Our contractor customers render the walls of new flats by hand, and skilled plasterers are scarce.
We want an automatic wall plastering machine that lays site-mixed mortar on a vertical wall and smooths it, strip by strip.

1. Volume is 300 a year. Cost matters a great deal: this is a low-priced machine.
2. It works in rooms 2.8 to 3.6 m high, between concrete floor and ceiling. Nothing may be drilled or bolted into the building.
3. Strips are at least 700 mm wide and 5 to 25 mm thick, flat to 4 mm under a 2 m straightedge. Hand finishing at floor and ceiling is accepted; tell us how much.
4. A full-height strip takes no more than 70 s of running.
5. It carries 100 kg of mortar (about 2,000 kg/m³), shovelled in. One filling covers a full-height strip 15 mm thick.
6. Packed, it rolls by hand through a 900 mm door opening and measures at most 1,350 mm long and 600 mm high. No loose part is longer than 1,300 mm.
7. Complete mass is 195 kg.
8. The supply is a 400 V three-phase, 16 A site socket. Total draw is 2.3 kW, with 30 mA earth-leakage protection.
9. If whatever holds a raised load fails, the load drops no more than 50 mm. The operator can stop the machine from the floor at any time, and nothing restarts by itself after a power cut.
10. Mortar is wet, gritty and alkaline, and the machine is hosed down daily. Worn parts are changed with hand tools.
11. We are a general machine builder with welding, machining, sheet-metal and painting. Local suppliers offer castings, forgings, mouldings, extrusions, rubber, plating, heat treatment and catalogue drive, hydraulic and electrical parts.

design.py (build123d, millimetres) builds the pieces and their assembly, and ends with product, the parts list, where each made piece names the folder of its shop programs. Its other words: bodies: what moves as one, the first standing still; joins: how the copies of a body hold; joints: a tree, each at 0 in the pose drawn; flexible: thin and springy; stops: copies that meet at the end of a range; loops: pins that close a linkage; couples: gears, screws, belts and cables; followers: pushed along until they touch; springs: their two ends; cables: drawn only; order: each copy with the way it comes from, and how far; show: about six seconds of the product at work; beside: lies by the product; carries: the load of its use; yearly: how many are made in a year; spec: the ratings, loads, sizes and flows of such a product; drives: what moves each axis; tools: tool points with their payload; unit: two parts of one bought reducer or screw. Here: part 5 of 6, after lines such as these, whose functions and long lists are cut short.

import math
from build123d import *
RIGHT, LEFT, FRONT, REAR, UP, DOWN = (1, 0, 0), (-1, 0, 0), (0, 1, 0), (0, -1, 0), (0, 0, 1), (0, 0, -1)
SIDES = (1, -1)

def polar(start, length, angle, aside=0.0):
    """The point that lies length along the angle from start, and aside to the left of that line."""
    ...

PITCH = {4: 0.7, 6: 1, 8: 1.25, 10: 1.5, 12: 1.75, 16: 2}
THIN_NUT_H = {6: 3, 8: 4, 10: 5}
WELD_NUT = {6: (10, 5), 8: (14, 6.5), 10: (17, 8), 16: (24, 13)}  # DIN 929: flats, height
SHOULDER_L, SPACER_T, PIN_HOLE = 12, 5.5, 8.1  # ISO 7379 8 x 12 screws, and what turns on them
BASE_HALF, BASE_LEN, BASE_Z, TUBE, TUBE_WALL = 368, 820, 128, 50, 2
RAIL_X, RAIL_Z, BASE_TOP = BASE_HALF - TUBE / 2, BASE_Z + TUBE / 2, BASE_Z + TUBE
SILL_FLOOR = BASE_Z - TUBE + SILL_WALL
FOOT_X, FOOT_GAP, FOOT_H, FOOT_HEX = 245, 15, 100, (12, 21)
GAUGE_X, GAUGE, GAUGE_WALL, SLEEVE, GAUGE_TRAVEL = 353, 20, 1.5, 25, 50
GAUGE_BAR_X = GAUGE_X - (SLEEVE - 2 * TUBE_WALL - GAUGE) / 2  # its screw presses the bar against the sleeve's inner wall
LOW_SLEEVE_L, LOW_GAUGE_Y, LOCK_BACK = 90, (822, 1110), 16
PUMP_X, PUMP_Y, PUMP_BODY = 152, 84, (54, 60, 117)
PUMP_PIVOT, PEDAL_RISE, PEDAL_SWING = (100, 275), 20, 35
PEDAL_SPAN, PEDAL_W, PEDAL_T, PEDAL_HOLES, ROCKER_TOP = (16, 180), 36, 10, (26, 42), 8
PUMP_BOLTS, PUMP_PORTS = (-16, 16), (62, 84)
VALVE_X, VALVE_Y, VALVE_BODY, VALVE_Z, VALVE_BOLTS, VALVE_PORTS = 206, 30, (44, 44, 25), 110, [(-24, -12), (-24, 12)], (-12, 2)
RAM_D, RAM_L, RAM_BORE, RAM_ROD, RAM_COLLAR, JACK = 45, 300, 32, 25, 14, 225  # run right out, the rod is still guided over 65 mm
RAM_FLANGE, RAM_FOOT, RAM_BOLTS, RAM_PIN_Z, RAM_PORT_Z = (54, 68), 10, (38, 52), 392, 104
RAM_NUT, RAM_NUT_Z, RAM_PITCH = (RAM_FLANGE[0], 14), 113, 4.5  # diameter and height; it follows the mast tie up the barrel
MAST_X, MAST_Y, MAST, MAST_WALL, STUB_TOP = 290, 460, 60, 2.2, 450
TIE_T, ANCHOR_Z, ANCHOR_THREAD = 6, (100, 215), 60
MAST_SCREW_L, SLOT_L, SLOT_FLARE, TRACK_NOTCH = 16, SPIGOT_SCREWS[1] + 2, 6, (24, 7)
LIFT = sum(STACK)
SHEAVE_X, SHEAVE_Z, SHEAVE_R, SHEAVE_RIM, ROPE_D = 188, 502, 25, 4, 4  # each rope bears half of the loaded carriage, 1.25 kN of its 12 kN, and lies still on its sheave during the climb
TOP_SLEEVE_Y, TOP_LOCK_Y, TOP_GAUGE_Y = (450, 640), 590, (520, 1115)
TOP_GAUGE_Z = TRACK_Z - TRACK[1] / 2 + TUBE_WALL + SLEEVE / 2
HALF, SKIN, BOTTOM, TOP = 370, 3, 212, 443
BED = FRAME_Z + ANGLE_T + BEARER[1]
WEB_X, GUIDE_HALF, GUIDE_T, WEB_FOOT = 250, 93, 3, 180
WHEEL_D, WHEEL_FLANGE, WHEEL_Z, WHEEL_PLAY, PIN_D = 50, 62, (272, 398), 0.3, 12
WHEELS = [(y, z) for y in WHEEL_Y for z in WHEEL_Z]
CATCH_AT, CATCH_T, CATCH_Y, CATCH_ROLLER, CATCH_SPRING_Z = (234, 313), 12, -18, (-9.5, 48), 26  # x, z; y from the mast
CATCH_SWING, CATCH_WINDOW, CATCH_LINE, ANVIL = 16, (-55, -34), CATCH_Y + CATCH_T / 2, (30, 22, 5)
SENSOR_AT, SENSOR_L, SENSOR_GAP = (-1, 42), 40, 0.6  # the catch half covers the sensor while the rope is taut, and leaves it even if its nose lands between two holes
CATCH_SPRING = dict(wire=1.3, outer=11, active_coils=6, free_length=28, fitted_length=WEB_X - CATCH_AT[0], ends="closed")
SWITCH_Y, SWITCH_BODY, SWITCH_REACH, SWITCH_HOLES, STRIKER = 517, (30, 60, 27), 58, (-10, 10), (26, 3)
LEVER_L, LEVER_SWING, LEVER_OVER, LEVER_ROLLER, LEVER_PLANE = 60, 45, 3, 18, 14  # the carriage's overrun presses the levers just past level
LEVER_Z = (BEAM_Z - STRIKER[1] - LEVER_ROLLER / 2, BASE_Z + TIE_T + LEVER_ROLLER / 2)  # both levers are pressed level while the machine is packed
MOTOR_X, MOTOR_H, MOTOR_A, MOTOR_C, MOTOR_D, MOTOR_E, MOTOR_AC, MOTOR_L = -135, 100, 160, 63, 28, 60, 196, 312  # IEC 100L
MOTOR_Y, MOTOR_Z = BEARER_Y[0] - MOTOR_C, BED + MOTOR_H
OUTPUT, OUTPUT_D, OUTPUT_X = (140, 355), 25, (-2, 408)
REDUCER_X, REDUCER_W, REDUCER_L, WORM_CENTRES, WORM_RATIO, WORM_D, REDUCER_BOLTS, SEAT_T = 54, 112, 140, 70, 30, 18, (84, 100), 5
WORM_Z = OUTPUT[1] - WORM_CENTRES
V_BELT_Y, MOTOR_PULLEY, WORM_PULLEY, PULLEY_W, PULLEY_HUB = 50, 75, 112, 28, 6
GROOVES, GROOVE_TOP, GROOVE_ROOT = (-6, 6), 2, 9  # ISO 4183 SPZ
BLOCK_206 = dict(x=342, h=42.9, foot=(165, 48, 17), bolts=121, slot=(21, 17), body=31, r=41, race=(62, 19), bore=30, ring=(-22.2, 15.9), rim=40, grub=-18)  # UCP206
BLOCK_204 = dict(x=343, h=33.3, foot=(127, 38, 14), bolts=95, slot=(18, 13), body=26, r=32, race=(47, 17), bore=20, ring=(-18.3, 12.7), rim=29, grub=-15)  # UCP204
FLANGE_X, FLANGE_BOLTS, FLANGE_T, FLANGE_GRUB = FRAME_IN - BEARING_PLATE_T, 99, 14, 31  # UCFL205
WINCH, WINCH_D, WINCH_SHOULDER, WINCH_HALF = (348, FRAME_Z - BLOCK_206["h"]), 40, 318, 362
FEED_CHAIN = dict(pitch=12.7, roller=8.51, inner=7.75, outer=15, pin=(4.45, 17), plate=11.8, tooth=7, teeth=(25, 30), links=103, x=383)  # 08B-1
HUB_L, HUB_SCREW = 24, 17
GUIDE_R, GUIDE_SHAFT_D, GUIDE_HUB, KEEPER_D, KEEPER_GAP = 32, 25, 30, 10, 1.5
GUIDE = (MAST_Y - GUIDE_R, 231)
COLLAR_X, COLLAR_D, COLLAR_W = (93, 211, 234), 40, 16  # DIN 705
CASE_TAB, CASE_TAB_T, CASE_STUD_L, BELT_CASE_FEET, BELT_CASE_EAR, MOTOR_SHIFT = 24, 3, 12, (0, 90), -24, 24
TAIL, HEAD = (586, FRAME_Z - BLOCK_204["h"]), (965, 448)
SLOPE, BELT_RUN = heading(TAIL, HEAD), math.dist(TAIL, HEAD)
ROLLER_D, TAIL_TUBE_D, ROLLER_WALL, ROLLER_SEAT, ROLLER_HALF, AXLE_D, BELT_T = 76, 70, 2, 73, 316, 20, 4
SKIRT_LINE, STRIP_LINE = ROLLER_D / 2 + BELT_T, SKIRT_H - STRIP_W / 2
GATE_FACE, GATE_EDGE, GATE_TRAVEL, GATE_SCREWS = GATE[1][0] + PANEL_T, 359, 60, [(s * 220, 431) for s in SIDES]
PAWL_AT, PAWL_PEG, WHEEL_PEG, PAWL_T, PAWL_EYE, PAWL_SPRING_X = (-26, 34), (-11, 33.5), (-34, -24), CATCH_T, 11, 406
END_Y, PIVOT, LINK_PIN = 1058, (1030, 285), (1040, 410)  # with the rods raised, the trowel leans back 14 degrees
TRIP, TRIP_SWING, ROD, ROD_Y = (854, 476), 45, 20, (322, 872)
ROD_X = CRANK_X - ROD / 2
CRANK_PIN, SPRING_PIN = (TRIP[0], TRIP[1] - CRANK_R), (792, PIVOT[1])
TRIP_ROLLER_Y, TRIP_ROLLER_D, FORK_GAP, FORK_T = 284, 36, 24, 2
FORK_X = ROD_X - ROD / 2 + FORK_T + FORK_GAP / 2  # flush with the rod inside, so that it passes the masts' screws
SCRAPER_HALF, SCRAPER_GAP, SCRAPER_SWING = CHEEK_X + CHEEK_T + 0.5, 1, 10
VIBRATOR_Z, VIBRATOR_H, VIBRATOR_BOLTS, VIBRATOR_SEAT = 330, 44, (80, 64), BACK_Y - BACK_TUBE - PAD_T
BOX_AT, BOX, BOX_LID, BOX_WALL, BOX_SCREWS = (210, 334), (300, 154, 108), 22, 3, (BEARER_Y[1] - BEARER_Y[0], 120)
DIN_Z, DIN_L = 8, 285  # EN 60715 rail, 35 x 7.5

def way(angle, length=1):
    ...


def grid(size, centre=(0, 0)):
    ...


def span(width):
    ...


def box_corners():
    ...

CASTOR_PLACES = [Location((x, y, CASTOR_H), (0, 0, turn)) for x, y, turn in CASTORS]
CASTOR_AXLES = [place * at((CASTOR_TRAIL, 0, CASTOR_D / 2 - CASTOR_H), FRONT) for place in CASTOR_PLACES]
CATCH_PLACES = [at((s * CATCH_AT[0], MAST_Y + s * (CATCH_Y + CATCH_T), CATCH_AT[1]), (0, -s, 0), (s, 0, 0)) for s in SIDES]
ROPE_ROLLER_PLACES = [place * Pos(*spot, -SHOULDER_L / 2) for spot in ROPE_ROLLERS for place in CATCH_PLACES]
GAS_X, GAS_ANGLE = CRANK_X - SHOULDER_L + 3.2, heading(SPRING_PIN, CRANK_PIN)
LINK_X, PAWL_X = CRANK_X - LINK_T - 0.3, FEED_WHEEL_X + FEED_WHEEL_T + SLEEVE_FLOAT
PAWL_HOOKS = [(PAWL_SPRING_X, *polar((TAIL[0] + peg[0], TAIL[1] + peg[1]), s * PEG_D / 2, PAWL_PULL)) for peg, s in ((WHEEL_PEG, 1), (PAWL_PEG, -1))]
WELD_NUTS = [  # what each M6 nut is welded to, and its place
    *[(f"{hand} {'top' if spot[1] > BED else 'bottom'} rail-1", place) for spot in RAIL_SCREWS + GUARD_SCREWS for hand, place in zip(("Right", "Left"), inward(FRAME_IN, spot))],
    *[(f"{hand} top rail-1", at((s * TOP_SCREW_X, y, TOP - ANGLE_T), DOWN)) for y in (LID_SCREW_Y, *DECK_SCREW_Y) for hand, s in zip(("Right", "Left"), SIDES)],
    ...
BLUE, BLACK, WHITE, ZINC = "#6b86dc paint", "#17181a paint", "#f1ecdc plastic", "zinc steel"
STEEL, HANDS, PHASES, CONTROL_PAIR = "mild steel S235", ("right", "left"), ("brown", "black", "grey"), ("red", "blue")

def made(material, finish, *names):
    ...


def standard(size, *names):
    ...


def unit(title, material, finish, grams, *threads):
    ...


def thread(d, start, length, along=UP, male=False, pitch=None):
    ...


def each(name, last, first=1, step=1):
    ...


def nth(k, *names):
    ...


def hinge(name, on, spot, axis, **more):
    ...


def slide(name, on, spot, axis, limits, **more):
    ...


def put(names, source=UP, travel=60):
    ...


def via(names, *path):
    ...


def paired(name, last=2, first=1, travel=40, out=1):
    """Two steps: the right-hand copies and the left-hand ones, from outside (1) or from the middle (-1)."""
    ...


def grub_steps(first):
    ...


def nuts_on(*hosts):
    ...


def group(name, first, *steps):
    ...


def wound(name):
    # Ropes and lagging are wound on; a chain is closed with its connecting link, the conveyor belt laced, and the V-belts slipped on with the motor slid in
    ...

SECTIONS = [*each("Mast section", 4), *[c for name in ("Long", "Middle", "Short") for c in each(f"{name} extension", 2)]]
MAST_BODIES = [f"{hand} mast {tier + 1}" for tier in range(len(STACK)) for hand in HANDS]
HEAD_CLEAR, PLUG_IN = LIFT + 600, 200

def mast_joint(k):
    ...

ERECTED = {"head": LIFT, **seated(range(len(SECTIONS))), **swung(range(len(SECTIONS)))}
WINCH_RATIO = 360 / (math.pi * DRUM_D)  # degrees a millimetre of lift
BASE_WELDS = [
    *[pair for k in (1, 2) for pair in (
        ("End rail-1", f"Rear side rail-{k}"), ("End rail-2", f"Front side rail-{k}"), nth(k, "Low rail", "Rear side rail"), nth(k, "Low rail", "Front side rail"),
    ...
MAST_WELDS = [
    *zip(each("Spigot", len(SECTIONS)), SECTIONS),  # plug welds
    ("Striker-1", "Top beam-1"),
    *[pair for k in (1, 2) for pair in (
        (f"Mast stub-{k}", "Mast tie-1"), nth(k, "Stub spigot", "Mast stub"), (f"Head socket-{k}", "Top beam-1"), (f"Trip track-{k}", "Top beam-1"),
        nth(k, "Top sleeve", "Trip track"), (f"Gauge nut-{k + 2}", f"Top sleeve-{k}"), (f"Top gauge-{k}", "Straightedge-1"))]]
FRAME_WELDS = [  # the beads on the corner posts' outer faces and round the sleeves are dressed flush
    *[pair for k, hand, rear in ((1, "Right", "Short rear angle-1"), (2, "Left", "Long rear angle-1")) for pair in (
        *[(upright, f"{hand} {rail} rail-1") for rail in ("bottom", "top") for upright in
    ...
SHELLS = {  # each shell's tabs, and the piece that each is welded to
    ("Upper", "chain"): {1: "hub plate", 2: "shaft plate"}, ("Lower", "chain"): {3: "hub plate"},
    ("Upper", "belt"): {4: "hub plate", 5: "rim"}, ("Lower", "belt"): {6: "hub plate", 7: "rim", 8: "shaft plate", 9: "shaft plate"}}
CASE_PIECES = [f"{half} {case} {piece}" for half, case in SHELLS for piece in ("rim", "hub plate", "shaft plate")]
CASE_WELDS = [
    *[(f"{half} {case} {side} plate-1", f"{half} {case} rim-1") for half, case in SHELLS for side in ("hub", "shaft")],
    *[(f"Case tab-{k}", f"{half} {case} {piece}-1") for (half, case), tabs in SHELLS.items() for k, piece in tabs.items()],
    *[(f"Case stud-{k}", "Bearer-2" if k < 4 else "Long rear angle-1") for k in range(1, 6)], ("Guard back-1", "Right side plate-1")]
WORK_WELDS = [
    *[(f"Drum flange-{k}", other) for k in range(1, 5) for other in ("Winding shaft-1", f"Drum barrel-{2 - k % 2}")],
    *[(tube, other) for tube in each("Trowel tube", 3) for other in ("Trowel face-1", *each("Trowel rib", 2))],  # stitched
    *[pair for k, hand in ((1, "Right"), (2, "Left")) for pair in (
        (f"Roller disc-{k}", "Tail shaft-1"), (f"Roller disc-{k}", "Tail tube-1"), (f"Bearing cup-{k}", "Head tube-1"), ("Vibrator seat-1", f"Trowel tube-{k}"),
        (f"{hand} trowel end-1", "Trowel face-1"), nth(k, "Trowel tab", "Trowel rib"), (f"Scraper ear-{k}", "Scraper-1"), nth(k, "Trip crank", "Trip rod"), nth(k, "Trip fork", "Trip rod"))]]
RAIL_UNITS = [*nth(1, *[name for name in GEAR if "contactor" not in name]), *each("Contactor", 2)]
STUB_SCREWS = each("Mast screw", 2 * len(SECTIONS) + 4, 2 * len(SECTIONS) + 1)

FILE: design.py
WORK_STEPS = [
    put("Rear skirt-1", FRONT, 20), put("Rear strip-1", FRONT, 20), put(each("Long skirt screw", 4), FRONT, 35),
    put("@head roller", way(SLOPE), 90), put(each("Take up nut", 2), way(SLOPE)), put(each("Take up screw", 2), way(SLOPE)),
    put("@bay", UP, 220), put(each("Wall liner", 2), UP, 200), put(each("Bay screw", 4), FRONT, 20),
    put(each("Cheek liner", 2), UP, 200), put("@gate", UP, 100), *paired("Gate end screw", 4, out=-1), put("@rear panel", REAR), put(each("Panel screw", 5) + each("Small panel screw", 2), REAR),
    put(nth(1, "Right side deck", "Left side deck")), put(each("Top screw", 6, 3)),
    # The linkage goes in while the sides are open. Each gas spring is pinned at its free length, with the stop stud backed off and the rod swung up to 55 degrees.
    put("@right trip", UP, 130), put("@left trip", UP, 130), *paired("Trip bolt", travel=70, out=-1),
    put(each("Tilt link", 2), way(-15), 260), put(each("Spacer", 2), way(-45), 120), *[put(nth(k, "Gas spring tube", "Gas spring rod"), way(-45), 220) for k in (1, 2)],
    *paired("Anchor pin", travel=100, out=-1), *paired("Anchor nut"), *paired("Crank pin", travel=100, out=-1), *paired("Crank nut"),
    put("@trowel", FRONT, 150), *paired("Pivot pin", out=-1), *paired("Pivot nut"), put(each("Spacer", 4, 3), UP, 100), *paired("Link pin", travel=100, out=-1), *paired("Link nut"),
    *paired("Nose shield", travel=20), put("@right side", RIGHT), put("Left side plate-1", LEFT), *paired("Side screw", 12), put(each("Side screw", 14, 13), LEFT), *paired("Trip nut"),
    via("@lid", (0, 0, 6), (0, -400, 0)), *[via(f"Top screw-{k}", (0, 0, 12), (s * 50, 0, 0)) for k, s in zip((1, 2), SIDES)], put(each("Post stud", 2)), put(each("Cord post", 2)),
    wound("Conveyor belt-1"), put(each("Side skirt", 2), way(SLOPE), 450), put(each("Side strip", 2), way(SLOPE), 450),
    *[via(each("Skirt screw", 6, k, 2), (-s * 60, 0, 0), way(SLOPE, 450)) for k, s in zip((1, 2), SIDES)],
    put("Gate slide-1", UP, 100), put(each("Gate washer", 2), FRONT, 40), put(each("Gate screw", 2), FRONT, 40),
    put("Feed key-1", FRONT, 20), put("Feed sprocket-1", RIGHT), put("Set screw-2"), put("@feed wheel", RIGHT), put("Ratchet key-1", RIGHT), put("Ratchet-1", RIGHT),
    put("End washer-1", RIGHT), put("End lock washer-1", RIGHT), put("End bolt-1", RIGHT), put("Pawl spring-1", RIGHT), wound("Feed chain-1"),
    put("@guard", RIGHT), put(each("Guard screw", 2), RIGHT), put("Plug-1")]
GROUPS = [
    group("winch", "Winding shaft-1", *paired("Drum flange", travel=280), *paired("Drum barrel", travel=280), *paired("Drum flange", 4, 3, 160), wound("Rope coil-1"), wound("Rope coil-2"),
          put("Winch key-1", FRONT), put("Winch sprocket-1", RIGHT, 150), put("Set screw-3"),
          *[put(nth(k, "Winch bearing", "Winch bearing ring"), (s, 0, 0)) for k, s in ((1, 1), (2, -1))], *grub_steps(1)),
    group("tail roller", "Tail shaft-1", put("Roller disc-1", RIGHT, 100), put("Tail tube-1", LEFT, 700), put("Roller disc-2", LEFT, 100), wound("Roller lagging-1"),
          *[put(nth(k, "Tail bearing", "Tail bearing ring"), (s, 0, 0), 90) for k, s in ((1, 1), (2, -1))], *grub_steps(4)),
    group("scraper", "Scraper-1", *paired("Scraper ear")),
    # The backstop goes onto the bare axle by its inner ring, then into its cup by its outer ring, so that no press force crosses its balls.
    group("head axle", "Head axle-1", put(nth(1, "Backstop outer", "Backstop inner"), LEFT)),

    group("head roller", "Head tube-1", *paired("Bearing cup"), put("@head axle", LEFT, 700), put(nth(1, "Head bearing outer", "Head bearing inner"), RIGHT),
          *paired("Lip seal"), *paired("Axle ring"), {**put("@scraper", way(90 + SLOPE)), "turn": {"at": [0, *HEAD], "axis": list(RIGHT), "angle": SLOPE}}),
    group("bay", "Bay floor-1", put("Right bay side-1", RIGHT, 140), put("Left bay side-1", LEFT, 140), *nuts_on(*nth(1, "Right bay side", "Left bay side"))),
    group("gate", "Gate-1", *paired("Gate end"), put(each("Gate nut", 2), REAR)),
    group("lid", "Lid-1", put("Lid stiffener-1", DOWN), put(each("Stiffener screw", 4))),
    group("reducer", nth(1, "Reducer case", "Worm wheel", "Worm", "Brake"), put("@output shaft", RIGHT, 130), put("Lift sprocket-1", RIGHT, 190), put("Set screw-1"),
          put(nth(1, "Output bearing", "Output bearing ring"), RIGHT, 100), put("Grub screw-3"), put("Worm pulley-1", REAR), put("Set screw-4")),
    group("motor", nth(1, "Motor", "Motor rotor"), put("Motor pulley-1", REAR), put("Set screw-5")),
    group("control box", "Control box-1", put("Mounting rail-1", LEFT, 100), put(each("Rail screw", 2), LEFT, 100),
          *[put(name, LEFT, 120) for name in RAIL_UNITS]),
    group("rear panel", "Rear panel-1", put(nth(1, "Stop button", "Push button", "Selector", "Lamp", "Gland"), REAR), put([*nth(1, "Stop button nut", "Gland nut"), *each("Panel nut", 3)], FRONT)),
    group("trowel", "Trowel rib-1", put(each("Trowel tube", 3), LEFT), put("Trowel rib-2", LEFT), put("Vibrator seat-1", REAR), put("Trowel face-1", FRONT, 100),
          *paired("Trowel tab"), put("Right trowel end-1", RIGHT), put("Left trowel end-1", LEFT), put(each("Trowel screw", 4), REAR), put(nth(1, "Vibrator", "Vibrator rotor"), REAR),
          put(each("Vibrator lock washer", 4), REAR), put(each("Vibrator bolt", 4), REAR)),
    group("feed wheel", "Feed wheel-1", put("Feed bush-1", LEFT), put("Wheel peg-1", RIGHT), put("Pawl-1", RIGHT), put("Pivot sleeve-3", RIGHT), put("Pawl bolt-1", RIGHT),
          put("Pawl nut-1", LEFT), put("Pawl peg-1", RIGHT)),
    group("guard", "Guard rim-1", put("Guard face-1", RIGHT), put(each("Guard tab", 2), LEFT)), group("right side", "Right side plate-1", put("Guard back-1", RIGHT)),
    *[group(f"{half.lower()} {case} case", f"{half} {case} rim-1", put(f"{half} {case} hub plate-1", RIGHT if case == "chain" else FRONT),
            put(f"{half} {case} shaft plate-1", LEFT if case == "chain" else REAR), put([f"Case tab-{k}" for k in tabs]), *nuts_on(*[f"Case tab-{k}" for k in tabs]))
      for (half, case), tabs in SHELLS.items()],
    *[group(f"{hand} catch", f"Catch-{k}", put(f"Catch roller-{k}", (0, s, 0)), put(f"Catch axle-{k}", (0, s, 0)), put(f"Pivot sleeve-{k}", (0, s, 0)), put(f"Spring screw-{k}", (s, 0, 0)))
      for k, s, hand in zip((1, 2), SIDES, HANDS)],
    *[group(f"{hand} trip", f"Trip rod-{k}", put(f"Trip crank-{k}", (s, 0, 0)), put(f"Trip fork-{k}", REAR), put(f"Trip roller-{k}", REAR), put(f"Roller bolt-{k}", (-s, 0, 0)),
            put(f"Roller nut-{k}", (s, 0, 0)), put(f"Trip bush-{k}", (-s, 0, 0)), put(f"Trip bush-{k + 2}", (s, 0, 0))) for k, s, hand in zip((1, 2), SIDES, HANDS)]]
HEAD_STEPS = [
    group("top gauge", "Straightedge-1", put(each("Top gauge", 2), REAR)),
    group("head", "Top beam-1", put(each("Head socket", 2), DOWN), put("Striker-1", DOWN), *paired("Trip track"), put(each("Top sleeve", 2), FRONT), *paired("Gauge nut", 4, 3),
          put(each("Ceiling pad", 2)), put(each("Beam sheave", 2), DOWN), put(each("Sheave pin", 2), REAR, 80), put(each("Sheave clip", 2)), put("@top gauge", FRONT, 140), *paired("Gauge screw", 4, 3)),
    put("@head", UP, 120),
    *[step for k, name in enumerate(MAST_BODIES) for step in (
        group(name, SECTIONS[k], put(f"Spigot-{k + 1}", FRONT, 80), put(each("Mast screw", 2 * k + 2, 2 * k + 1))), put("@" + name, UP, 80))],
    put("Pendant-1")]

CASTOR = "swivel castor, top plate 100 x 85, 100 x 32 nylon, 120 high, 150 kg"
RAM = "single-acting hydraulic plunger cylinder 25 x 225 with foot flange, barrel threaded M45 x 4.5 with a ring nut, 100 bar"
PUMP = "hydraulic foot pump, 5 cm3 a stroke, 0.25 l tank, check valve, return spring, relief at 50 bar"
VALVE = "hydraulic release valve G1/8, quarter turn"
MOTOR = "IEC foot motor 100L B3, 2.2 kW, 1430 rpm, 400 V 5 A, terminal box at the side"
REDUCER = "worm gearbox reducer size 70, 30:1, hollow shaft 25, with spring-applied brake 4 N m 24 V"
VIBRATOR = "vibration motor 400 V 40 W, 3000 rpm, 400 N"
WINCH_BLOCK, TAIL_BLOCK = "triple-sealed pillow block ball bearing UCP206", "triple-sealed pillow block ball bearing UCP204"
FLANGE_UNIT = "triple-sealed two-bolt flange ball bearing UCFL205"
GAS_SPRING = "gas spring 6/15 with 8 mm eyes, stroke 50, length 170, charged to 400 N"
SWITCH = "roller-lever limit switch with return spring, 24 V 3 A, 1 NC 1 NO, IP67"
BACKSTOP = "one-way ball bearing CSK20-2RS, 20 x 47 x 14, 50 N m"
ENCLOSURE = "enclosure 300 x 154 x 130, IP65, with membrane entries and clear lid"

product = {
    "name": "Automatic wall plastering machine",
    "yearly": 300,
    "pieces": {
        **made(STEEL, BLACK, "End rail", "Rear side rail", "Front side rail", "Low rail", "Tube cap", "Pump shelf", "Castor pad", "Low sleeve", "Foot wheel",
               "Handle stem", "Handle bar", "Head socket", "Stub spigot", "Trip track", "Top sleeve", "Top gauge", "Straightedge", "Striker", "Mast stub",
               "Right bottom rail", "Left bottom rail", "Right top rail", "Left top rail", "Corner post", "Top cross angle", "Long rear angle", "Short rear angle", "Front angle",
               "Bearer", "Rope keeper", "Winch sleeve", "Reducer seat", "Bearing plate", "Box bar", "Pin bar", "Drum barrel", "Drum flange", "Tail tube", "Roller disc", "Head tube",
               "Bearing cup", "Case tab", *CASE_PIECES, "Trowel rib", "Trowel tab", "Trowel tube", "Vibrator seat", "Trip rod", "Trip fork", "Tilt link"),
        **made("structural steel S355", BLACK, "Sill", "Pedal", "Mast tie", "Top beam", "Trowel arm", "Trip crank", "Winding shaft", "Tail shaft"),
        **made(STEEL, BLUE, "Right guide box", "Left guide box", "Catch lug", "Cheek", "Trough wall", "Gate", "Gate end", "Belt slat", "Take up lug", "Nose stay", "Right side plate", "Left side plate",
               "Rear panel", "Lid", "Right side deck", "Left side deck", "Guard rim", "Guard face", "Guard tab", "Guard back", "Catch anvil", "Bay floor", "Right bay side", "Left bay side"),
        **made(STEEL, ZINC, "Mast section", "Long extension", "Middle extension", "Short extension", "Spigot", "Low gauge", "Side strip", "Rear strip", "Motor clamp", "Lid stiffener"),
        **made("free-cutting steel 11SMnPb30", ZINC, "Rest pin", "Spacer"),
        **made("steel C45", ZINC, "Wheel pin", "Sheave pin", "Pivot sleeve"), **made("steel C45", "chrome", "Guide shaft"),
        **made("steel C45", "blackened steel", "Output shaft", "Head axle", "Feed wheel"),
        **made("alloy steel 42CrMo4", "blackened steel", "Catch", "Ratchet", "Pawl"),
        **made("stainless steel 304", "stainless steel", "Trowel face", "Right trowel end", "Left trowel end", "Scraper", "Scraper ear", "Axle ring", "Gate slide", "Nose shield", "Cheek liner", "Wall liner",
               "Catch spring", "Pawl spring"),
        "Rope presser": {"folder": "rope_presser", "material": "stainless spring steel 301", "finish": "stainless steel", "flexible": True},
        **made("acetal (POM)", WHITE, "Guide wheel"), **made("PA6", WHITE, "Beam sheave", "Guide sheave", "Catch roller", "Rope roller", "Trip roller", "Cord post"),
        **made("phosphor bronze", "bronze", "Pivot bush", "Trip bush", "Feed bush"),
        **made("rubber NR", "black rubber", "Side skirt", "Rear skirt", "Ceiling pad"),
        **standard("ISO7045 M6x10", "Panel screw", "Top screw", "Box screw", "Earth screw", "Trowel screw"),
        **standard("ISO7045 M6x12", "Side screw", "Bay screw", "Case screw", "Gate end screw"), **standard("ISO7045 M6x16", "Skirt screw", "Guard screw"), **standard("ISO7045 M6x30", "Long skirt screw"),
        **standard("ISO7045 M4x6", "Seat screw", "Spring screw", "Rail screw", "Clamp screw", "Presser screw", "Stiffener screw", "Small panel screw"),
        **standard("ISO7045 M4x30", "Switch screw", "Control lid screw"),
        **standard("ISO4017 M6x12", "End bolt"), **standard("ISO4017 M6x16", "Vibrator bolt"), **standard("ISO4017 M6x20", "Pedal bolt"), **standard("ISO4017 M6x30", "Valve bolt"),
        **standard("ISO4017 M8x10", "Castor bolt"), **standard("ISO4017 M8x12", "Gauge screw", "Gate screw"), **standard("ISO4017 M8x16", "Pump bolt", "Ram bolt"),
        **standard("ISO4017 M8x25", "Pawl bolt"), **standard("ISO4017 M8x35", "Catch bolt"),
        **standard("ISO4017 M8x40", "Roller bolt"), **standard("ISO4017 M8x55", "Take up screw"), **standard("ISO4017 M8x60", "Trip bolt"),
        **standard("ISO4017 M10x16", "Tip screw"), **standard("ISO4017 M10x20", "Reducer bolt"), **standard("ISO4017 M10x35", "Tail bolt"), **standard("ISO4017 M10x55", "Motor bolt"),
        **standard("ISO4017 M12x30", "Flange bolt"), **standard("ISO4017 M12x40", "Short winch bolt"), **standard("ISO4017 M12x60", "Long winch bolt"),
        **standard("ISO4032 M8", "Pivot nut"), **standard("ISO4032 M10", "Rope nut"),
        **standard("ISO4035 M6", "Lug nut", "Crank nut", "Link nut", "Anchor nut"), **standard("ISO4035 M8", "Take up nut", "Pawl nut"),
        **standard("ISO4035 M10", "Stop lock nut"), **standard("ISO7040 M6", "Case nut"), **standard("ISO7040 M8", "Roller nut", "Trip nut", "Catch nut"),
        **standard("ISO7040 M10", "Rest nut", "Motor nut", "Tail nut"), **standard("ISO7040 M12", "Winch nut"),
        **standard("ISO7089 M8", "Gate washer"), **standard("ISO7089 M10", "Motor washer", "Tail washer"), **standard("ISO7089 M12", "Flange washer"),
        **standard("ISO4026 M6x6", "Grub screw"), **standard("ISO4026 M8x8", "Collar screw"), **standard("ISO4026 M6x10", "Set screw"), **standard("ROD M10x50", "Stop stud"), **standard("ROD M8x35", "Post stud"),
        **standard("DIN6799 9", "Wheel clip", "Sheave clip"), **standard("BEARING 6204", "Head bearing inner", "Head bearing outer"),
        **{name: unit("shoulder screw 8 x 12, M6, ISO 7379, 12.9", "alloy steel 12.9", "blackened steel", 12, thread(6, (0, 0, 0), 11, DOWN, True))
           for name in ("Catch axle", "Crank pin", "Link pin", "Anchor pin")},
        "Rope roller axle": unit("shoulder screw 8 x 25, M6, ISO 7379, 12.9", "alloy steel 12.9", "blackened steel", 17, thread(6, (0, 0, 0), 11, DOWN, True)),
        "Pivot pin": unit("shoulder screw 10 x 10, M8, ISO 7379, 12.9", "alloy steel 12.9", "blackened steel", 21, thread(8, (0, 0, 0), 13, DOWN, True)),
        **{name: unit(f"weld nut DIN 929 M{d}", "steel", BLACK, grams, thread(d, (0, 0, 0), WELD_NUT[d][1]))
           for name, d, grams in (("Weld nut", 6, 2.5), ("Gauge nut", 8, 6), ("Gate nut", 8, 6), ("Post nut", 8, 6), ("Stop nut", 10, 11), ("Tip nut", 10, 11), ("Foot nut", 16, 28))},
        "Mast screw": unit("flanged button screw ISO 7380-2 M8 x 16, 10.9", "alloy steel 10.9", ZINC, 10, thread(8, (0, 0, 0), MAST_SCREW_L, DOWN, True)),
        "Case stud": unit("weld stud M6 x 12, 4.8", "steel", BLACK, 2.4, thread(6, (0, 0, 0), CASE_STUD_L, DOWN, True)),
        "Foot": unit("levelling foot M16 x 70, base 70, 800 kg", "steel", "blackened steel", 420, thread(16, (0, 0, 27), FOOT_H - 27, UP, True)),
        "Rope terminal": unit("swage stud M10 for 4 mm wire rope", "stainless steel", "stainless steel", 62, thread(10, (0, 0, 0), ANCHOR_THREAD, UP, True)),
        "Ram pin": unit("spring pin ISO 8752 12 x 60", "spring steel", "blackened steel", 34),
        "Handle pin": unit("spring pin ISO 8752 3 x 14", "spring steel", "blackened steel", 0.5),
        "Pawl peg": unit("spring pin ISO 8752 3 x 24", "spring steel", "blackened steel", 0.8),
        "Wheel peg": unit("spring pin ISO 8752 3 x 30", "spring steel", "blackened steel", 1),
        "Long key": unit("parallel key DIN 6885 A 8 x 7 x 70", "steel C45", "steel", 30),
        "Lift key": unit("parallel key DIN 6885 A 8 x 7 x 36", "steel C45", "steel", 15),
        "Feed key": unit("parallel key DIN 6885 A 8 x 7 x 25", "steel C45", "steel", 10),
        "Winch key": unit("parallel key DIN 6885 A 12 x 8 x 40", "steel C45", "steel", 28),
        "Backstop inner": unit(BACKSTOP, "bearing steel 100Cr6", "bright steel", 32), "Backstop outer": unit(BACKSTOP, "bearing steel 100Cr6", "bright steel", 80),
        "Lip seal": unit("radial shaft lip seal DIN 3760 28 x 47 x 7, NBR", "rubber NBR", "black rubber", 10),
        "Ratchet key": unit("parallel key DIN 6885 B 6 x 6 x 15", "steel C45", "steel", 4),
        "Winch washer": unit("thick clamping washer DIN 6340, 13 x 35 x 5", "steel C45", "blackened steel", 32),
        "End washer": unit("large washer 6.4 x 30 x 1.5", "steel", ZINC, 8),
        "Collar": unit("shaft collar DIN 705, 25 x 40 x 16", "steel", ZINC, 93, thread(8, (GUIDE_SHAFT_D / 2, 0, COLLAR_W / 2), (COLLAR_D - GUIDE_SHAFT_D) / 2, RIGHT)),
        "Castor plate": unit(CASTOR, "steel", ZINC, 295), "Castor fork": unit(CASTOR, "steel", ZINC, 330), "Castor wheel": unit(CASTOR, "PA6", "#ddd6a8 plastic", 190),
        "Ram barrel": unit(RAM, "steel", BLACK, 1780, *[thread(8, (*p, 0), RAM_FOOT) for p in grid(RAM_BOLTS)],
                           thread(RAM_D, (0, 0, RAM_NUT_Z - SILL_FLOOR), JACK + RAM_NUT[1], male=True, pitch=RAM_PITCH)),
        "Ram rod": unit(RAM, "steel", "chrome", 1200), "Ram nut": unit(RAM, "steel", ZINC, 95, thread(RAM_D, (0, 0, 0), RAM_NUT[1] - 5, pitch=RAM_PITCH)),
        "Pump body": unit(PUMP, "steel", BLACK, 1700, *[thread(8, (0, y, 0), 14) for y in PUMP_BOLTS]),
        "Pump rocker": unit(PUMP, "steel", BLACK, 180, *[thread(6, (x, 0, ROCKER_TOP), 12, DOWN) for x in PEDAL_HOLES]),
        "Valve body": unit(VALVE, "steel", BLACK, 340), "Valve spindle": unit(VALVE, "steel", "steel", 16),
        "Motor": unit(MOTOR, "aluminium", "grey paint", 15600), "Motor rotor": unit(MOTOR, "steel C45", "steel", 6400),
        "Reducer case": unit(REDUCER, "aluminium", "#3f6f66 paint", 3600, *[thread(10, (*p, BED + SEAT_T - OUTPUT[1]), 14) for p in grid(REDUCER_BOLTS)]),
        "Worm wheel": unit(REDUCER, "bronze", "bronze", 2600), "Worm": unit(REDUCER, "steel", "steel", 900), "Brake": unit(REDUCER, "steel", "blackened steel", 1100),
        **{name: unit(f"V-belt pulley SPZ {d} x 2, bore {bore} with keyway", "cast iron", "blackened steel", grams, thread(6, (0, bore / 2, GROOVES[0]), (d - bore) / 2, FRONT))
           for name, d, bore, grams in (("Motor pulley", MOTOR_PULLEY, MOTOR_D, 690), ("Worm pulley", WORM_PULLEY, WORM_D, 1700))},
        "V belt": unit("cogged V-belt XPZ 687, 9.7 x 8", "rubber", "black rubber", 45),
        "Lift sprocket": unit("sprocket 10B-1, 13 teeth, bore 25, keyway 8", "steel C45", "blackened steel", 340, thread(6, (0, OUTPUT_D / 2, HUB_SCREW), 10, FRONT)),
        "Winch sprocket": unit("sprocket 10B-1, 21 teeth, bore 40, keyway 12", "steel C45", "blackened steel", 740, thread(6, (0, WINCH_D / 2, HUB_SCREW), 10, FRONT)),
        "Feed sprocket": unit("sprocket 08B-1, 25 teeth, bore 25, keyway 8", "steel C45", "blackened steel", 550, thread(6, (0, OUTPUT_D / 2, HUB_SCREW), 10, FRONT)),
        "Lift chain": unit("roller chain 10B-1, simplex, 52 pitches", "steel", "grey steel", 780),
        "Feed chain": unit("roller chain 08B-1, simplex, 103 pitches, with a cranked link", "steel", "grey steel", 905),
        "Winch bearing": unit(WINCH_BLOCK, "cast iron", BLACK, 1100),
        "Winch bearing ring": unit(WINCH_BLOCK, "bearing steel 100Cr6", "bright steel", 160, thread(6, (0, -BLOCK_206["bore"] / 2, BLOCK_206["grub"]), 5, REAR)),
        "Tail bearing": unit(TAIL_BLOCK, "cast iron", BLACK, 590),
        "Tail bearing ring": unit(TAIL_BLOCK, "bearing steel 100Cr6", "bright steel", 72, thread(6, (0, -AXLE_D / 2, BLOCK_204["grub"]), 4.5, REAR)),
        "Output bearing": unit(FLANGE_UNIT, "cast iron", BLACK, 520),
        "Output bearing ring": unit(FLANGE_UNIT, "bearing steel 100Cr6", "bright steel", 100, thread(6, (0, -OUTPUT_D / 2, FLANGE_GRUB), 4.5, REAR)),
        "Rope coil": unit("galvanised wire rope 4 mm, 6 x 19 with steel core, 12 kN, 7.8 m, with a swaged stop", "steel", "dark grey steel", 520),
        "Roller lagging": unit("rubber lagging sheet 3 mm with bonding layer, 632 x 230", "rubber", "black rubber", 500),
        "Conveyor belt": unit("cleated conveyor belt, rubber, 636 x 4, 1165 long, cross cleats 10 x 6 x 624 every 20, laced", "rubber", "black rubber", 5430),
        "Gas spring tube": unit(GAS_SPRING, "steel", BLACK, 55), "Gas spring rod": unit(GAS_SPRING, "steel", "chrome", 28),
        "Vibrator": unit(VIBRATOR, "aluminium", "#d9641e paint", 1500), "Vibrator rotor": unit(VIBRATOR, "steel", "steel", 265),
        "Control box": unit(ENCLOSURE, "ABS V0", "light grey plastic", 500, *[thread(4, (*p, BOX[2]), 14, DOWN) for p in box_corners()], *[thread(4, (x, 0, DIN_Z), 6.5, DOWN) for x in span(DIN_L - 40)]),
        "Control lid": unit("clear lid of the enclosure 300 x 154, with a sealed flap", "PC V0", "clear", 250),
        "Mounting rail": unit("DIN rail 35 x 7.5 x 285", "steel", ZINC, 100),
        "Earth terminal": unit("earth terminal block 4 mm2, with rail clip", "PA6 V0", "green plastic", 25),
        "Breaker": unit("residual-current breaker 400 V, 3 poles, C10, 30 mA, with rail clip", "PA6 V0", "white plastic", 360),
        "Phase relay": unit("phase-sequence and phase-loss relay 400 V, contact 5 A, with rail clip", "PC V0", "white plastic", 80),
        "Cycle relay": unit("control relay, 2 changeover contacts 8 A, coil 24 V, in a socket with rail clip", "PC V0", "grey plastic", 70),
        "Control supply": unit("power supply 400 V to 24 V 60 W, with rail clip", "PC V0", "grey plastic", 450),
        "Dwell timer": unit("on-delay timer relay 24 V, 0.5 to 10 s, with rail clip", "PC V0", "white plastic", 70),
        "Contactor": unit("mini contactor 400 V 9 A AC-3, coil 24 V, auxiliary contacts 4 NO 1 NC, with rail clip", "PA6 V0", "dark grey plastic", 270),
        "Thermal relay": unit("electronic thermal overload relay and true-power monitor 400 V, 1 to 10 A, with rail clip", "PA6 V0", "dark grey plastic", 200),
        "Vibrator relay": unit("slim motor starter 400 V 0.6 A, 3 poles, input 24 V, with rail clip", "PA6 V0", "white plastic", 110),
        "Limit switch": unit(SWITCH, "PBT-GF30", "dark grey plastic", 70), "Switch lever": unit(SWITCH, "steel", "steel", 12),
        "Stop button": unit("emergency stop button 22 mm, twist release, 1 NC, 24 V 3 A", "PA6", "#b8202a plastic", 50, thread(22, (0, 0, 0), 12, DOWN, True, 1.5)),
        "Pendant": unit("pendant switch with emergency stop 1 NC, hold-to-run up and down buttons and cord grip, 24 V 3 A, IP65", "PP", "#f0bb1c plastic", 320),
        "Rope sensor": unit("inductive proximity sensor M8 x 1, flush, 1.5 mm, NO, 24 V 0.2 A, IP67", "stainless steel", "stainless steel", 12, thread(8, (0, 0, 0), SENSOR_L, DOWN, True, 1)),
        "Sensor nut": unit("sensor lock nut M8 x 1", "brass", "nickel", 3, thread(8, (0, 0, 0), THIN_NUT_H[8], pitch=1)),
        "Stop button nut": unit("fixing nut M22 x 1.5", "PA6", "black plastic", 2, thread(22, (0, 0, 0), 6, pitch=1.5)),
        "Push button": unit("panel push button 16 mm, 2 NO, 24 V 3 A, IP65", "stainless steel", "chrome", 20, thread(16, (0, 0, 0), 30, DOWN, True, 1)),
        "Selector": unit("panel selector switch 16 mm, 3 positions, 4 NO, 24 V 3 A, IP65", "stainless steel", "chrome", 24, thread(16, (0, 0, 0), 30, DOWN, True, 1)),
        "Lamp": unit("panel pilot lamp 16 mm, 24 V 0.5 W", "PC", "#cfe3ee plastic", 10, thread(16, (0, 0, 0), 30, DOWN, True, 1)),
        "Panel nut": unit("panel nut M16 x 1", "brass", "nickel", 3, thread(16, (0, 0, 0), 3, pitch=1)),
        "Gland": unit("white cable gland M20 with cord grip, IP68", "PA6", "white plastic", 12, thread(20, (0, 0, 0), 9, DOWN, True, 1.5)),
        "Gland nut": unit("gland locknut M20 x 1.5", "PA6", "white plastic", 2, thread(20, (0, 0, 0), 6, pitch=1.5)),
        "Earth lug": unit("tubular ring lug M6 for 1.5 mm2", "copper, tinned", "tin", 1.3),
        **{name: unit("serrated lock washer DIN 6798 A 6.4", "spring steel", ZINC, 0.4) for name in ("Earth lock washer", "Vibrator lock washer", "End lock washer")},
        "Cable clamp": unit("cable clamp, P-shaped cord grip for 7 mm", "PA6", "black plastic", 1.2),
        "Grommet": unit("rubber grommet 8 x 14 x 3", "rubber", "black rubber", 1),
        "Plug": unit("rubber mains plug 400 V 16 A, three phases and earth", "rubber", "#1d6444 plastic", 190),
    },
    "bodies": {
        "base": [],
        "stand": ["Mast tie-1", *[c for name in ("Mast stub", "Stub spigot", "Ram rod", "Ram pin", "Rope terminal") for c in each(name, 2)], *each("Rope nut", 4), *STUB_SCREWS],
        "carriage": [
            *nth(1, "Right bottom rail", "Left bottom rail", "Right top rail", "Left top rail", "Top cross angle", "Long rear angle", "Short rear angle", "Front angle", "Reducer seat",
                 "Bearing plate", "Right guide box", "Left guide box", "Trough wall", "Gate", "Guide shaft", "Reducer case", "Brake", "Output bearing", "Lift chain", "Feed chain",
                 "Motor", "Head axle", "Conveyor belt", "Rear skirt", "Rear strip", "Right side plate", "Left side plate", "Rear panel", "Lid", "Guard rim", "Guard face",
                 "Control box", "Control lid", "Mounting rail", "Stop button", "Stop button nut", "Rope sensor", "Sensor nut", "Rope keeper", "Lid stiffener",
                 "Bay floor", "Right bay side", "Left bay side", "Right side deck", "Left side deck", "Head bearing inner", "Backstop inner",
                 "Push button", "Selector", "Lamp", "Plug", "Earth screw", "Earth lug", "Earth lock washer", "Cable clamp", "Clamp screw"),
            *[c for name in ("Bearer", "Winch sleeve", "Box bar", "Catch lug", "Cheek", "Take up lug", "Nose stay", "Trowel arm", "Catch bolt", "Catch nut", "Catch spring", "Limit switch", "Winch bearing",
                             "Long winch bolt", "Short winch bolt", "Flange bolt", "Tail bearing", "Axle ring", "Take up screw", "Side skirt", "Side strip", "Pivot bush",
                             "Trip bolt", "Trip nut", "Stop stud", "Stop nut", "Anchor pin", "Nose shield", "Cord post", "Post nut", "Post stud", "Guard tab", "Rail screw", "Corner post", "Spacer",
                             "Catch anvil", "Seat screw", "Pivot sleeve", "Rope presser", "V belt", "Gland", "Gland nut", "Small panel screw",
                             "Grommet", "Flange washer", "Stop lock nut", "Anchor nut", "Guard screw", "Take up nut", "Gate nut", "Gate washer", "Gate screw", "Case screw",
                             "Gate end", "Cheek liner", "Wall liner") for c in each(name, 2)],
            *[c for name in ("Motor clamp", "Pin bar", "Rest pin", "Rest nut", "Switch screw", "Winch washer", "Winch nut", "Reducer bolt", "Motor washer", "Motor bolt", "Motor nut",
                             "Tail washer", "Tail bolt", "Tail nut", "Trip bush", "Box screw", "Control lid screw", "Rope roller axle", "Belt slat", "Lug nut", "Bay screw",
                             "Presser screw", "Stiffener screw", "Gate end screw") for c in each(name, 4)],
            *each("Wheel pin", 8), *each("Wheel clip", 8), *each("Collar", 6), *each("Collar screw", 6), *each("Skirt screw", 6), *each("Long skirt screw", 4), *each("Side screw", 14),
            *each("Panel screw", 5), *each("Top screw", 6), *each("Panel nut", 3), *RAIL_UNITS, *each("Weld nut", len(WELD_NUTS)), "Guard back-1",
            *nth(1, *CASE_PIECES), *each("Case tab", 9), *each("Case stud", 5), *each("Case nut", 5)],
        "head": ["Top beam-1", "Striker-1", *[c for name in ("Head socket", "Ceiling pad", "Trip track", "Top sleeve", "Sheave pin", "Sheave clip") for c in each(name, 2)],
                 *each("Gauge nut", 4, 3), *each("Gauge screw", 4, 3)],
        "top gauge": ["Straightedge-1", *each("Top gauge", 2)],
        **{name: [SECTIONS[k], f"Spigot-{k + 1}", *each("Mast screw", 2 * k + 2, 2 * k + 1)] for k, name in enumerate(MAST_BODIES)},
        "pedal": [*nth(1, "Pump rocker", "Pedal"), *each("Pedal bolt", 2)],
        "release": nth(1, "Valve spindle", "Handle stem", "Handle bar", "Handle pin"),
        "motor": ["Motor rotor-1", "Motor pulley-1", "Set screw-5"],
        "worm": ["Worm-1", "Worm pulley-1", "Set screw-4"],
        "output": [*nth(1, "Output shaft", "Worm wheel", "Long key", "Lift key", "Feed key", "Lift sprocket", "Feed sprocket", "Output bearing ring"), *each("Set screw", 2), "Grub screw-3"],
        "winch": ["Winding shaft-1", "Winch sprocket-1", "Winch key-1", "Set screw-3", *each("Drum flange", 4), *[c for name in ("Drum barrel", "Rope coil", "Winch bearing ring", "Grub screw") for c in each(name, 2)]],
        "feed": [*nth(1, "Feed wheel", "Feed bush", "Pawl bolt", "Pawl nut", "Wheel peg", "Pawl spring"), "Pivot sleeve-3"],
        "tail roller": [*nth(1, "Tail shaft", "Tail tube", "Roller lagging", "Ratchet", "Ratchet key", "End washer", "End lock washer", "End bolt"),
                        *each("Roller disc", 2), *each("Tail bearing ring", 2), *each("Grub screw", 5, 4)],
        "pawl": nth(1, "Pawl", "Pawl peg"),
        "head roller": [*nth(1, "Head tube", "Head bearing outer", "Backstop outer"), *each("Bearing cup", 2), *each("Lip seal", 2)],
        "scraper": ["Scraper-1", *each("Scraper ear", 2)],
        "trowel": [*nth(1, "Trowel face", "Right trowel end", "Left trowel end", "Vibrator seat", "Vibrator"), *each("Trowel tube", 3), *each("Spacer", 4, 3),
                   *[c for name in ("Trowel rib", "Trowel tab", "Pivot pin", "Pivot nut", "Link pin", "Link nut") for c in each(name, 2)],
                   *[c for name in ("Vibrator bolt", "Vibrator lock washer", "Trowel screw") for c in each(name, 4)]],
        "gate": ["Gate slide-1"],
        "vibrator": ["Vibrator rotor-1"],
        "top switch": ["Switch lever-1"],
        "bottom switch": ["Switch lever-2"],
        **{f"{hand} {body}": nth(k, *names) for k, hand in zip((1, 2), HANDS) for body, names in {
            "trip": ("Trip rod", "Trip crank", "Trip fork", "Roller bolt", "Roller nut", "Crank pin", "Crank nut"), "trip roller": ("Trip roller",), "link": ("Tilt link",),
            "gas tube": ("Gas spring tube",), "gas rod": ("Gas spring rod",), "catch": ("Catch", "Catch axle", "Spring screw"), "catch roller": ("Catch roller",),
            "beam sheave": ("Beam sheave",), "guide sheave": ("Guide sheave",), "gauge": ("Low gauge", "Tip nut", "Tip screw"), "foot": ("Foot", "Foot wheel"), "ram nut": ("Ram nut",)}.items()},
        **{f"guide wheel {k}": [f"Guide wheel-{k}"] for k in range(1, 9)},
        **{f"rope roller {k}": [f"Rope roller-{k}"] for k in range(1, 5)},
        **{f"swivel {k}": [f"Castor fork-{k}"] for k in range(1, 5)},
        **{f"castor wheel {k}": [f"Castor wheel-{k}"] for k in range(1, 5)},
    },
    "joins": [
        *[[a, b, "weld"] for a, b in FRAME_WELDS + BASE_WELDS + MAST_WELDS + CASE_WELDS + WORK_WELDS],  # MIG; 309L wire where stainless meets mild steel
        *[[a, b, "press"] for k in (1, 2) for a, b in (nth(k, "Ram pin", "Ram rod"), nth(k, "Ram pin", "Mast stub"), nth(k, "Pivot bush", "Trowel arm"), nth(k, "Lip seal", "Bearing cup"))],
        ["Head bearing outer-1", "Bearing cup-1", "press"], ["Backstop outer-1", "Bearing cup-2", "press"], ["Backstop inner-1", "Head axle-1", "press"],
        ["Head bearing inner-1", "Head axle-1", "glue"],  # a retaining compound that a hand puller breaks; it needs no press force across the balls
        *[[*nth(1, a, b), "press"] for a, b in (("Handle pin", "Handle stem"), ("Feed bush", "Feed wheel"), ("Wheel peg", "Feed wheel"), ("Pawl peg", "Pawl"))],
        *[[*nth(k, "Rope coil", "Drum barrel"), "linked"] for k in (1, 2)],
        # Each unit holds on the rail by its own clip.
        *[[name, "Mounting rail-1", "clamp"] for name in RAIL_UNITS],
        ["Roller lagging-1", "Tail tube-1", "glue"], *[[pad, "Top beam-1", "glue"] for pad in each("Ceiling pad", 2)],
        *[[*nth(k, "Post stud", "Cord post"), "press"] for k in (1, 2)],  # the stud is driven into the nylon, and comes out of its weld nut with the post
        *[[*nth(k, "Take up screw", "Take up lug"), "rests"] for k in (1, 2)],  # the belt's pull keeps the screw's tip in the lug's pocket
        ["Plug-1", "Lid-1", "rests"],  # at work the cord is unwound and hangs to the site's socket
    ],
    "joints": [
        slide("jack", "base", (MAST_X, MAST_Y, RAM_PIN_Z), UP, (0, JACK), moves="stand"),
        slide("head", "stand", (MAST_X, MAST_Y, STUB_TOP), UP, (0, HEAD_CLEAR), loose=True),  # the head frame is lifted by hand and plugged on the top sections
        *[mast_joint(k) for k in range(len(SECTIONS))],
        slide("lift", "stand", (MAST_X, MAST_Y, WHEEL_Z[0]), UP, (0, LIFT), moves="carriage", after=ERECTED),
        hinge("winch", "carriage", (0, *WINCH), LEFT),
        hinge("output", "carriage", (REDUCER_X, *OUTPUT), LEFT),
        hinge("worm", "carriage", (REDUCER_X, OUTPUT[0], WORM_Z), FRONT),
        hinge("motor", "carriage", (MOTOR_X, MOTOR_Y, MOTOR_Z), FRONT),
        hinge("feed", "carriage", (FEED_CHAIN["x"], *TAIL), LEFT),
        hinge("freewheel", "feed", (FEED_CHAIN["x"], *TAIL), LEFT, moves="tail roller"),
        hinge("pawl", "feed", (PAWL_X, TAIL[0] + PAWL_AT[0], TAIL[1] + PAWL_AT[1]), RIGHT, range=[0, 20]),
        hinge("head roller", "carriage", (0, *HEAD), LEFT),
        hinge("scraper", "carriage", (0, *HEAD), RIGHT, range=[0, SCRAPER_SWING]),
        slide("gate", "carriage", (0, GATE_FACE, TOP), UP, (0, GATE_TRAVEL), holds_by=nth(1, "Gate washer", "Gate slide")),
        hinge("trowel", "carriage", (0, *PIVOT), RIGHT),
        hinge("vibrator", "trowel", (0, VIBRATOR_SEAT - VIBRATOR_H, VIBRATOR_Z), RIGHT),
        hinge("right trip", "carriage", (ROD_X, *TRIP), LEFT, range=[0, TRIP_SWING], after=ERECTED, holds_by=nth(1, "Gas spring tube", "Gas spring rod")),
        hinge("left trip", "carriage", (-ROD_X, *TRIP), LEFT, range=[0, TRIP_SWING], after=ERECTED, holds_by=nth(2, "Gas spring tube", "Gas spring rod")),
        *[hinge(name, "carriage", (LEVER_PLANE - WEB_X, SWITCH_Y, z), (-s, 0, 0), range=[-LEVER_OVER, LEVER_SWING]) for name, z, s in zip(("top switch", "bottom switch"), LEVER_Z, SIDES)],
        hinge("pedal", "base", (PUMP_X, *PUMP_PIVOT), RIGHT, range=[0, PEDAL_SWING], holds_by=nth(1, "Pump body", "Pump rocker")),
        hinge("release", "base", (VALVE_X, VALVE_Y, VALVE_Z), FRONT, range=[0, 90], holds_by=nth(1, "Valve body", "Valve spindle")),
        slide("top gauge", "head", (GAUGE_BAR_X, TOP_LOCK_Y, TOP_GAUGE_Z), FRONT, (0, GAUGE_TRAVEL), comes_out=True, holds_by=["Gauge screw-3", "Top gauge-1"]),

        *[joint for k, s, hand in zip((1, 2), SIDES, HANDS) for joint in (
            hinge(f"{hand} trip roller", f"{hand} trip", (s * FORK_X, TRIP_ROLLER_Y, TRIP[1]), RIGHT),
            hinge(f"{hand} link", f"{hand} trip", (s * LINK_X, *CRANK_PIN), RIGHT),
            hinge(f"{hand} gas rod", "carriage", (s * GAS_X, *SPRING_PIN), RIGHT),
            slide(f"{hand} gas tube", f"{hand} gas rod", (s * GAS_X, *CRANK_PIN), way(GAS_ANGLE), (-4, 6)),
            hinge(f"{hand} catch", "carriage", CATCH_PLACES[k - 1].position, (0, -s, 0), range=[0, CATCH_SWING], holds_by="load"),  # the taut rope
            hinge(f"{hand} catch roller", f"{hand} catch", (CATCH_PLACES[k - 1] * Pos(*CATCH_ROLLER, -SHOULDER_L / 2)).position, FRONT),
            hinge(f"{hand} beam sheave", "head", (s * SHEAVE_X, MAST_Y, SHEAVE_Z), FRONT),
            hinge(f"{hand} guide sheave", "carriage", (s * (SHEAVE_X - SHEAVE_R), *GUIDE), (s, 0, 0), type="turn-slide",
                  range={"slide": [x - SHEAVE_X + SHEAVE_R for x in (COLLAR_X[0] + COLLAR_W + GUIDE_HUB / 2, COLLAR_X[1] - GUIDE_HUB / 2)]}),
            slide(f"{hand} gauge", "base", (s * GAUGE_BAR_X, BASE_LEN + LOW_SLEEVE_L, RAIL_Z), FRONT, (0, GAUGE_TRAVEL), comes_out=True, holds_by=nth(k, "Gauge screw", "Low gauge")),
            hinge(f"{hand} foot", "base", (s * FOOT_X, MAST_Y, BASE_Z - TUBE), DOWN, type="screw", pitch=PITCH[16],
                  range=[0, 360 * FOOT_GAP / PITCH[16]]),  # only the floor ends a foot's travel
            hinge(f"{hand} ram nut", "base", (s * MAST_X, MAST_Y, RAM_NUT_Z), UP, type="screw", pitch=RAM_PITCH,
                  range=[0, 360 * JACK / RAM_PITCH], after={"jack": JACK}))],
        *[hinge(f"guide wheel {2 * n + k}", "carriage", (s * MAST_X, *spot), RIGHT) for n, spot in enumerate(WHEELS) for k, s in zip((1, 2), SIDES)],
        *[hinge(f"rope roller {k + 1}", "carriage", place.position, FRONT) for k, place in enumerate(ROPE_ROLLER_PLACES)],
        *[hinge(f"swivel {k + 1}", "base", place.position, UP) for k, place in enumerate(CASTOR_PLACES)],
        *[hinge(f"castor wheel {k + 1}", f"swivel {k + 1}", place.position, Plane(place).z_dir) for k, place in enumerate(CASTOR_AXLES)],
    ],
    "loops": [loop for s, hand in zip(SIDES, HANDS) for loop in (
        {"between": [f"{hand} link", "trowel"], "at": [s * LINK_X, *LINK_PIN], "axis": list(RIGHT)},
        {"between": [f"{hand} gas tube", f"{hand} trip"], "at": [s * GAS_X, *CRANK_PIN], "axis": list(RIGHT)})],
    "couples": [
        {"follows": "winch", "drive": "lift", "ratio": WINCH_RATIO, "cable": True},
        {"follows": "output", "drive": "winch", "between": ["Lift sprocket-1", "Winch sprocket-1"], "belt": "Lift chain-1"},
        {"follows": "worm", "drive": "output", "ratio": WORM_RATIO, "between": ["Worm-1", "Worm wheel-1"], "unit": True},
        {"follows": "motor", "drive": "worm", "between": ["Motor pulley-1", "Worm pulley-1"], "belt": "V belt-1"},
        {"follows": "feed", "drive": "output", "between": ["Feed wheel-1", "Feed sprocket-1"], "belt": "Feed chain-1"},
        # The head roller turns with the tail roller, so it stands while the ratchet slips on the way down
        {"follows": "head roller", "drive": "feed", "between": ["Head tube-1", "Roller lagging-1"], "belt": "Conveyor belt-1"},
    ],
    "followers": [
        {"joint": "pawl", "between": ["Pawl-1", "Ratchet-1"], "toward": -1},
        {"joint": "scraper", "between": ["Scraper-1", "Trowel face-1"], "toward": -1},
        {"joint": "top switch", "between": ["Switch lever-1", "Striker-1"], "toward": 1},
        {"joint": "bottom switch", "between": ["Switch lever-2", "Mast tie-1"], "toward": 1},
    ],
    "stops": [
        {"joint": "jack", "at": JACK, "between": ["Ram rod-1", "Ram barrel-1"]},
        *[{"joint": f"{hand} trip", "at": end, "between": nth(k, piece, "Stop stud")} for k, hand in zip((1, 2), HANDS) for end, piece in ((0, "Trip rod"), (TRIP_SWING, "Trip crank"))],
        *[{"joint": f"{hand} catch", "at": CATCH_SWING, "between": [f"Catch-{k}", f"{hand.title()} guide box-1"]} for k, hand in zip((1, 2), HANDS)],
    ],
    "springs": [
        {"copy": "Pawl spring-1", "from": ["feed", list(PAWL_HOOKS[0])], "to": ["pawl", list(PAWL_HOOKS[1])]},
        *[{"copy": f"Catch spring-{k + 1}", "from": [f"{hand} catch", list((CATCH_PLACES[k] * Pos(0, CATCH_SPRING_Z, CATCH_T / 2)).position)],
           "to": ["carriage", list((CATCH_PLACES[k] * Pos(CATCH_SPRING["fitted_length"], CATCH_SPRING_Z, CATCH_T / 2)).position)]} for k, hand in enumerate(HANDS)],
    ],
    "drives": [
        # Either XPZ belt alone passes 1.6 kW. The power monitor cuts the motor at 1.15 kW, which is 5 kN of lift with the feed running.
        {"joint": "lift", "by": ["Motor-1", "Motor rotor-1"], "rated": 3400, "peak": 5000, "speed": 104, "brake": True},
        # Both 25 mm plungers at the relief valve's 50 bar, pumped by foot; the pump's check valve is the brake
        {"joint": "jack", "by": ["Ram barrel-1", "Ram rod-1"], "rated": 4900, "peak": 4900, "speed": 5, "brake": True},
        {"joint": "vibrator", "by": ["Vibrator-1", "Vibrator rotor-1"], "rated": 0.12, "peak": 0.25, "speed": 18000, "brake": False},
    ],
    "tools": [{"on": "Conveyor belt-1", "at": [0, *polar(TAIL, 160, SLOPE, SKIRT_LINE)], "payload_kg": 100}],
    "beside": [*SECTIONS, *each("Spigot", len(SECTIONS)), *each("Mast screw", 2 * len(SECTIONS)), "Pendant-1"],  # they travel loose with the machine
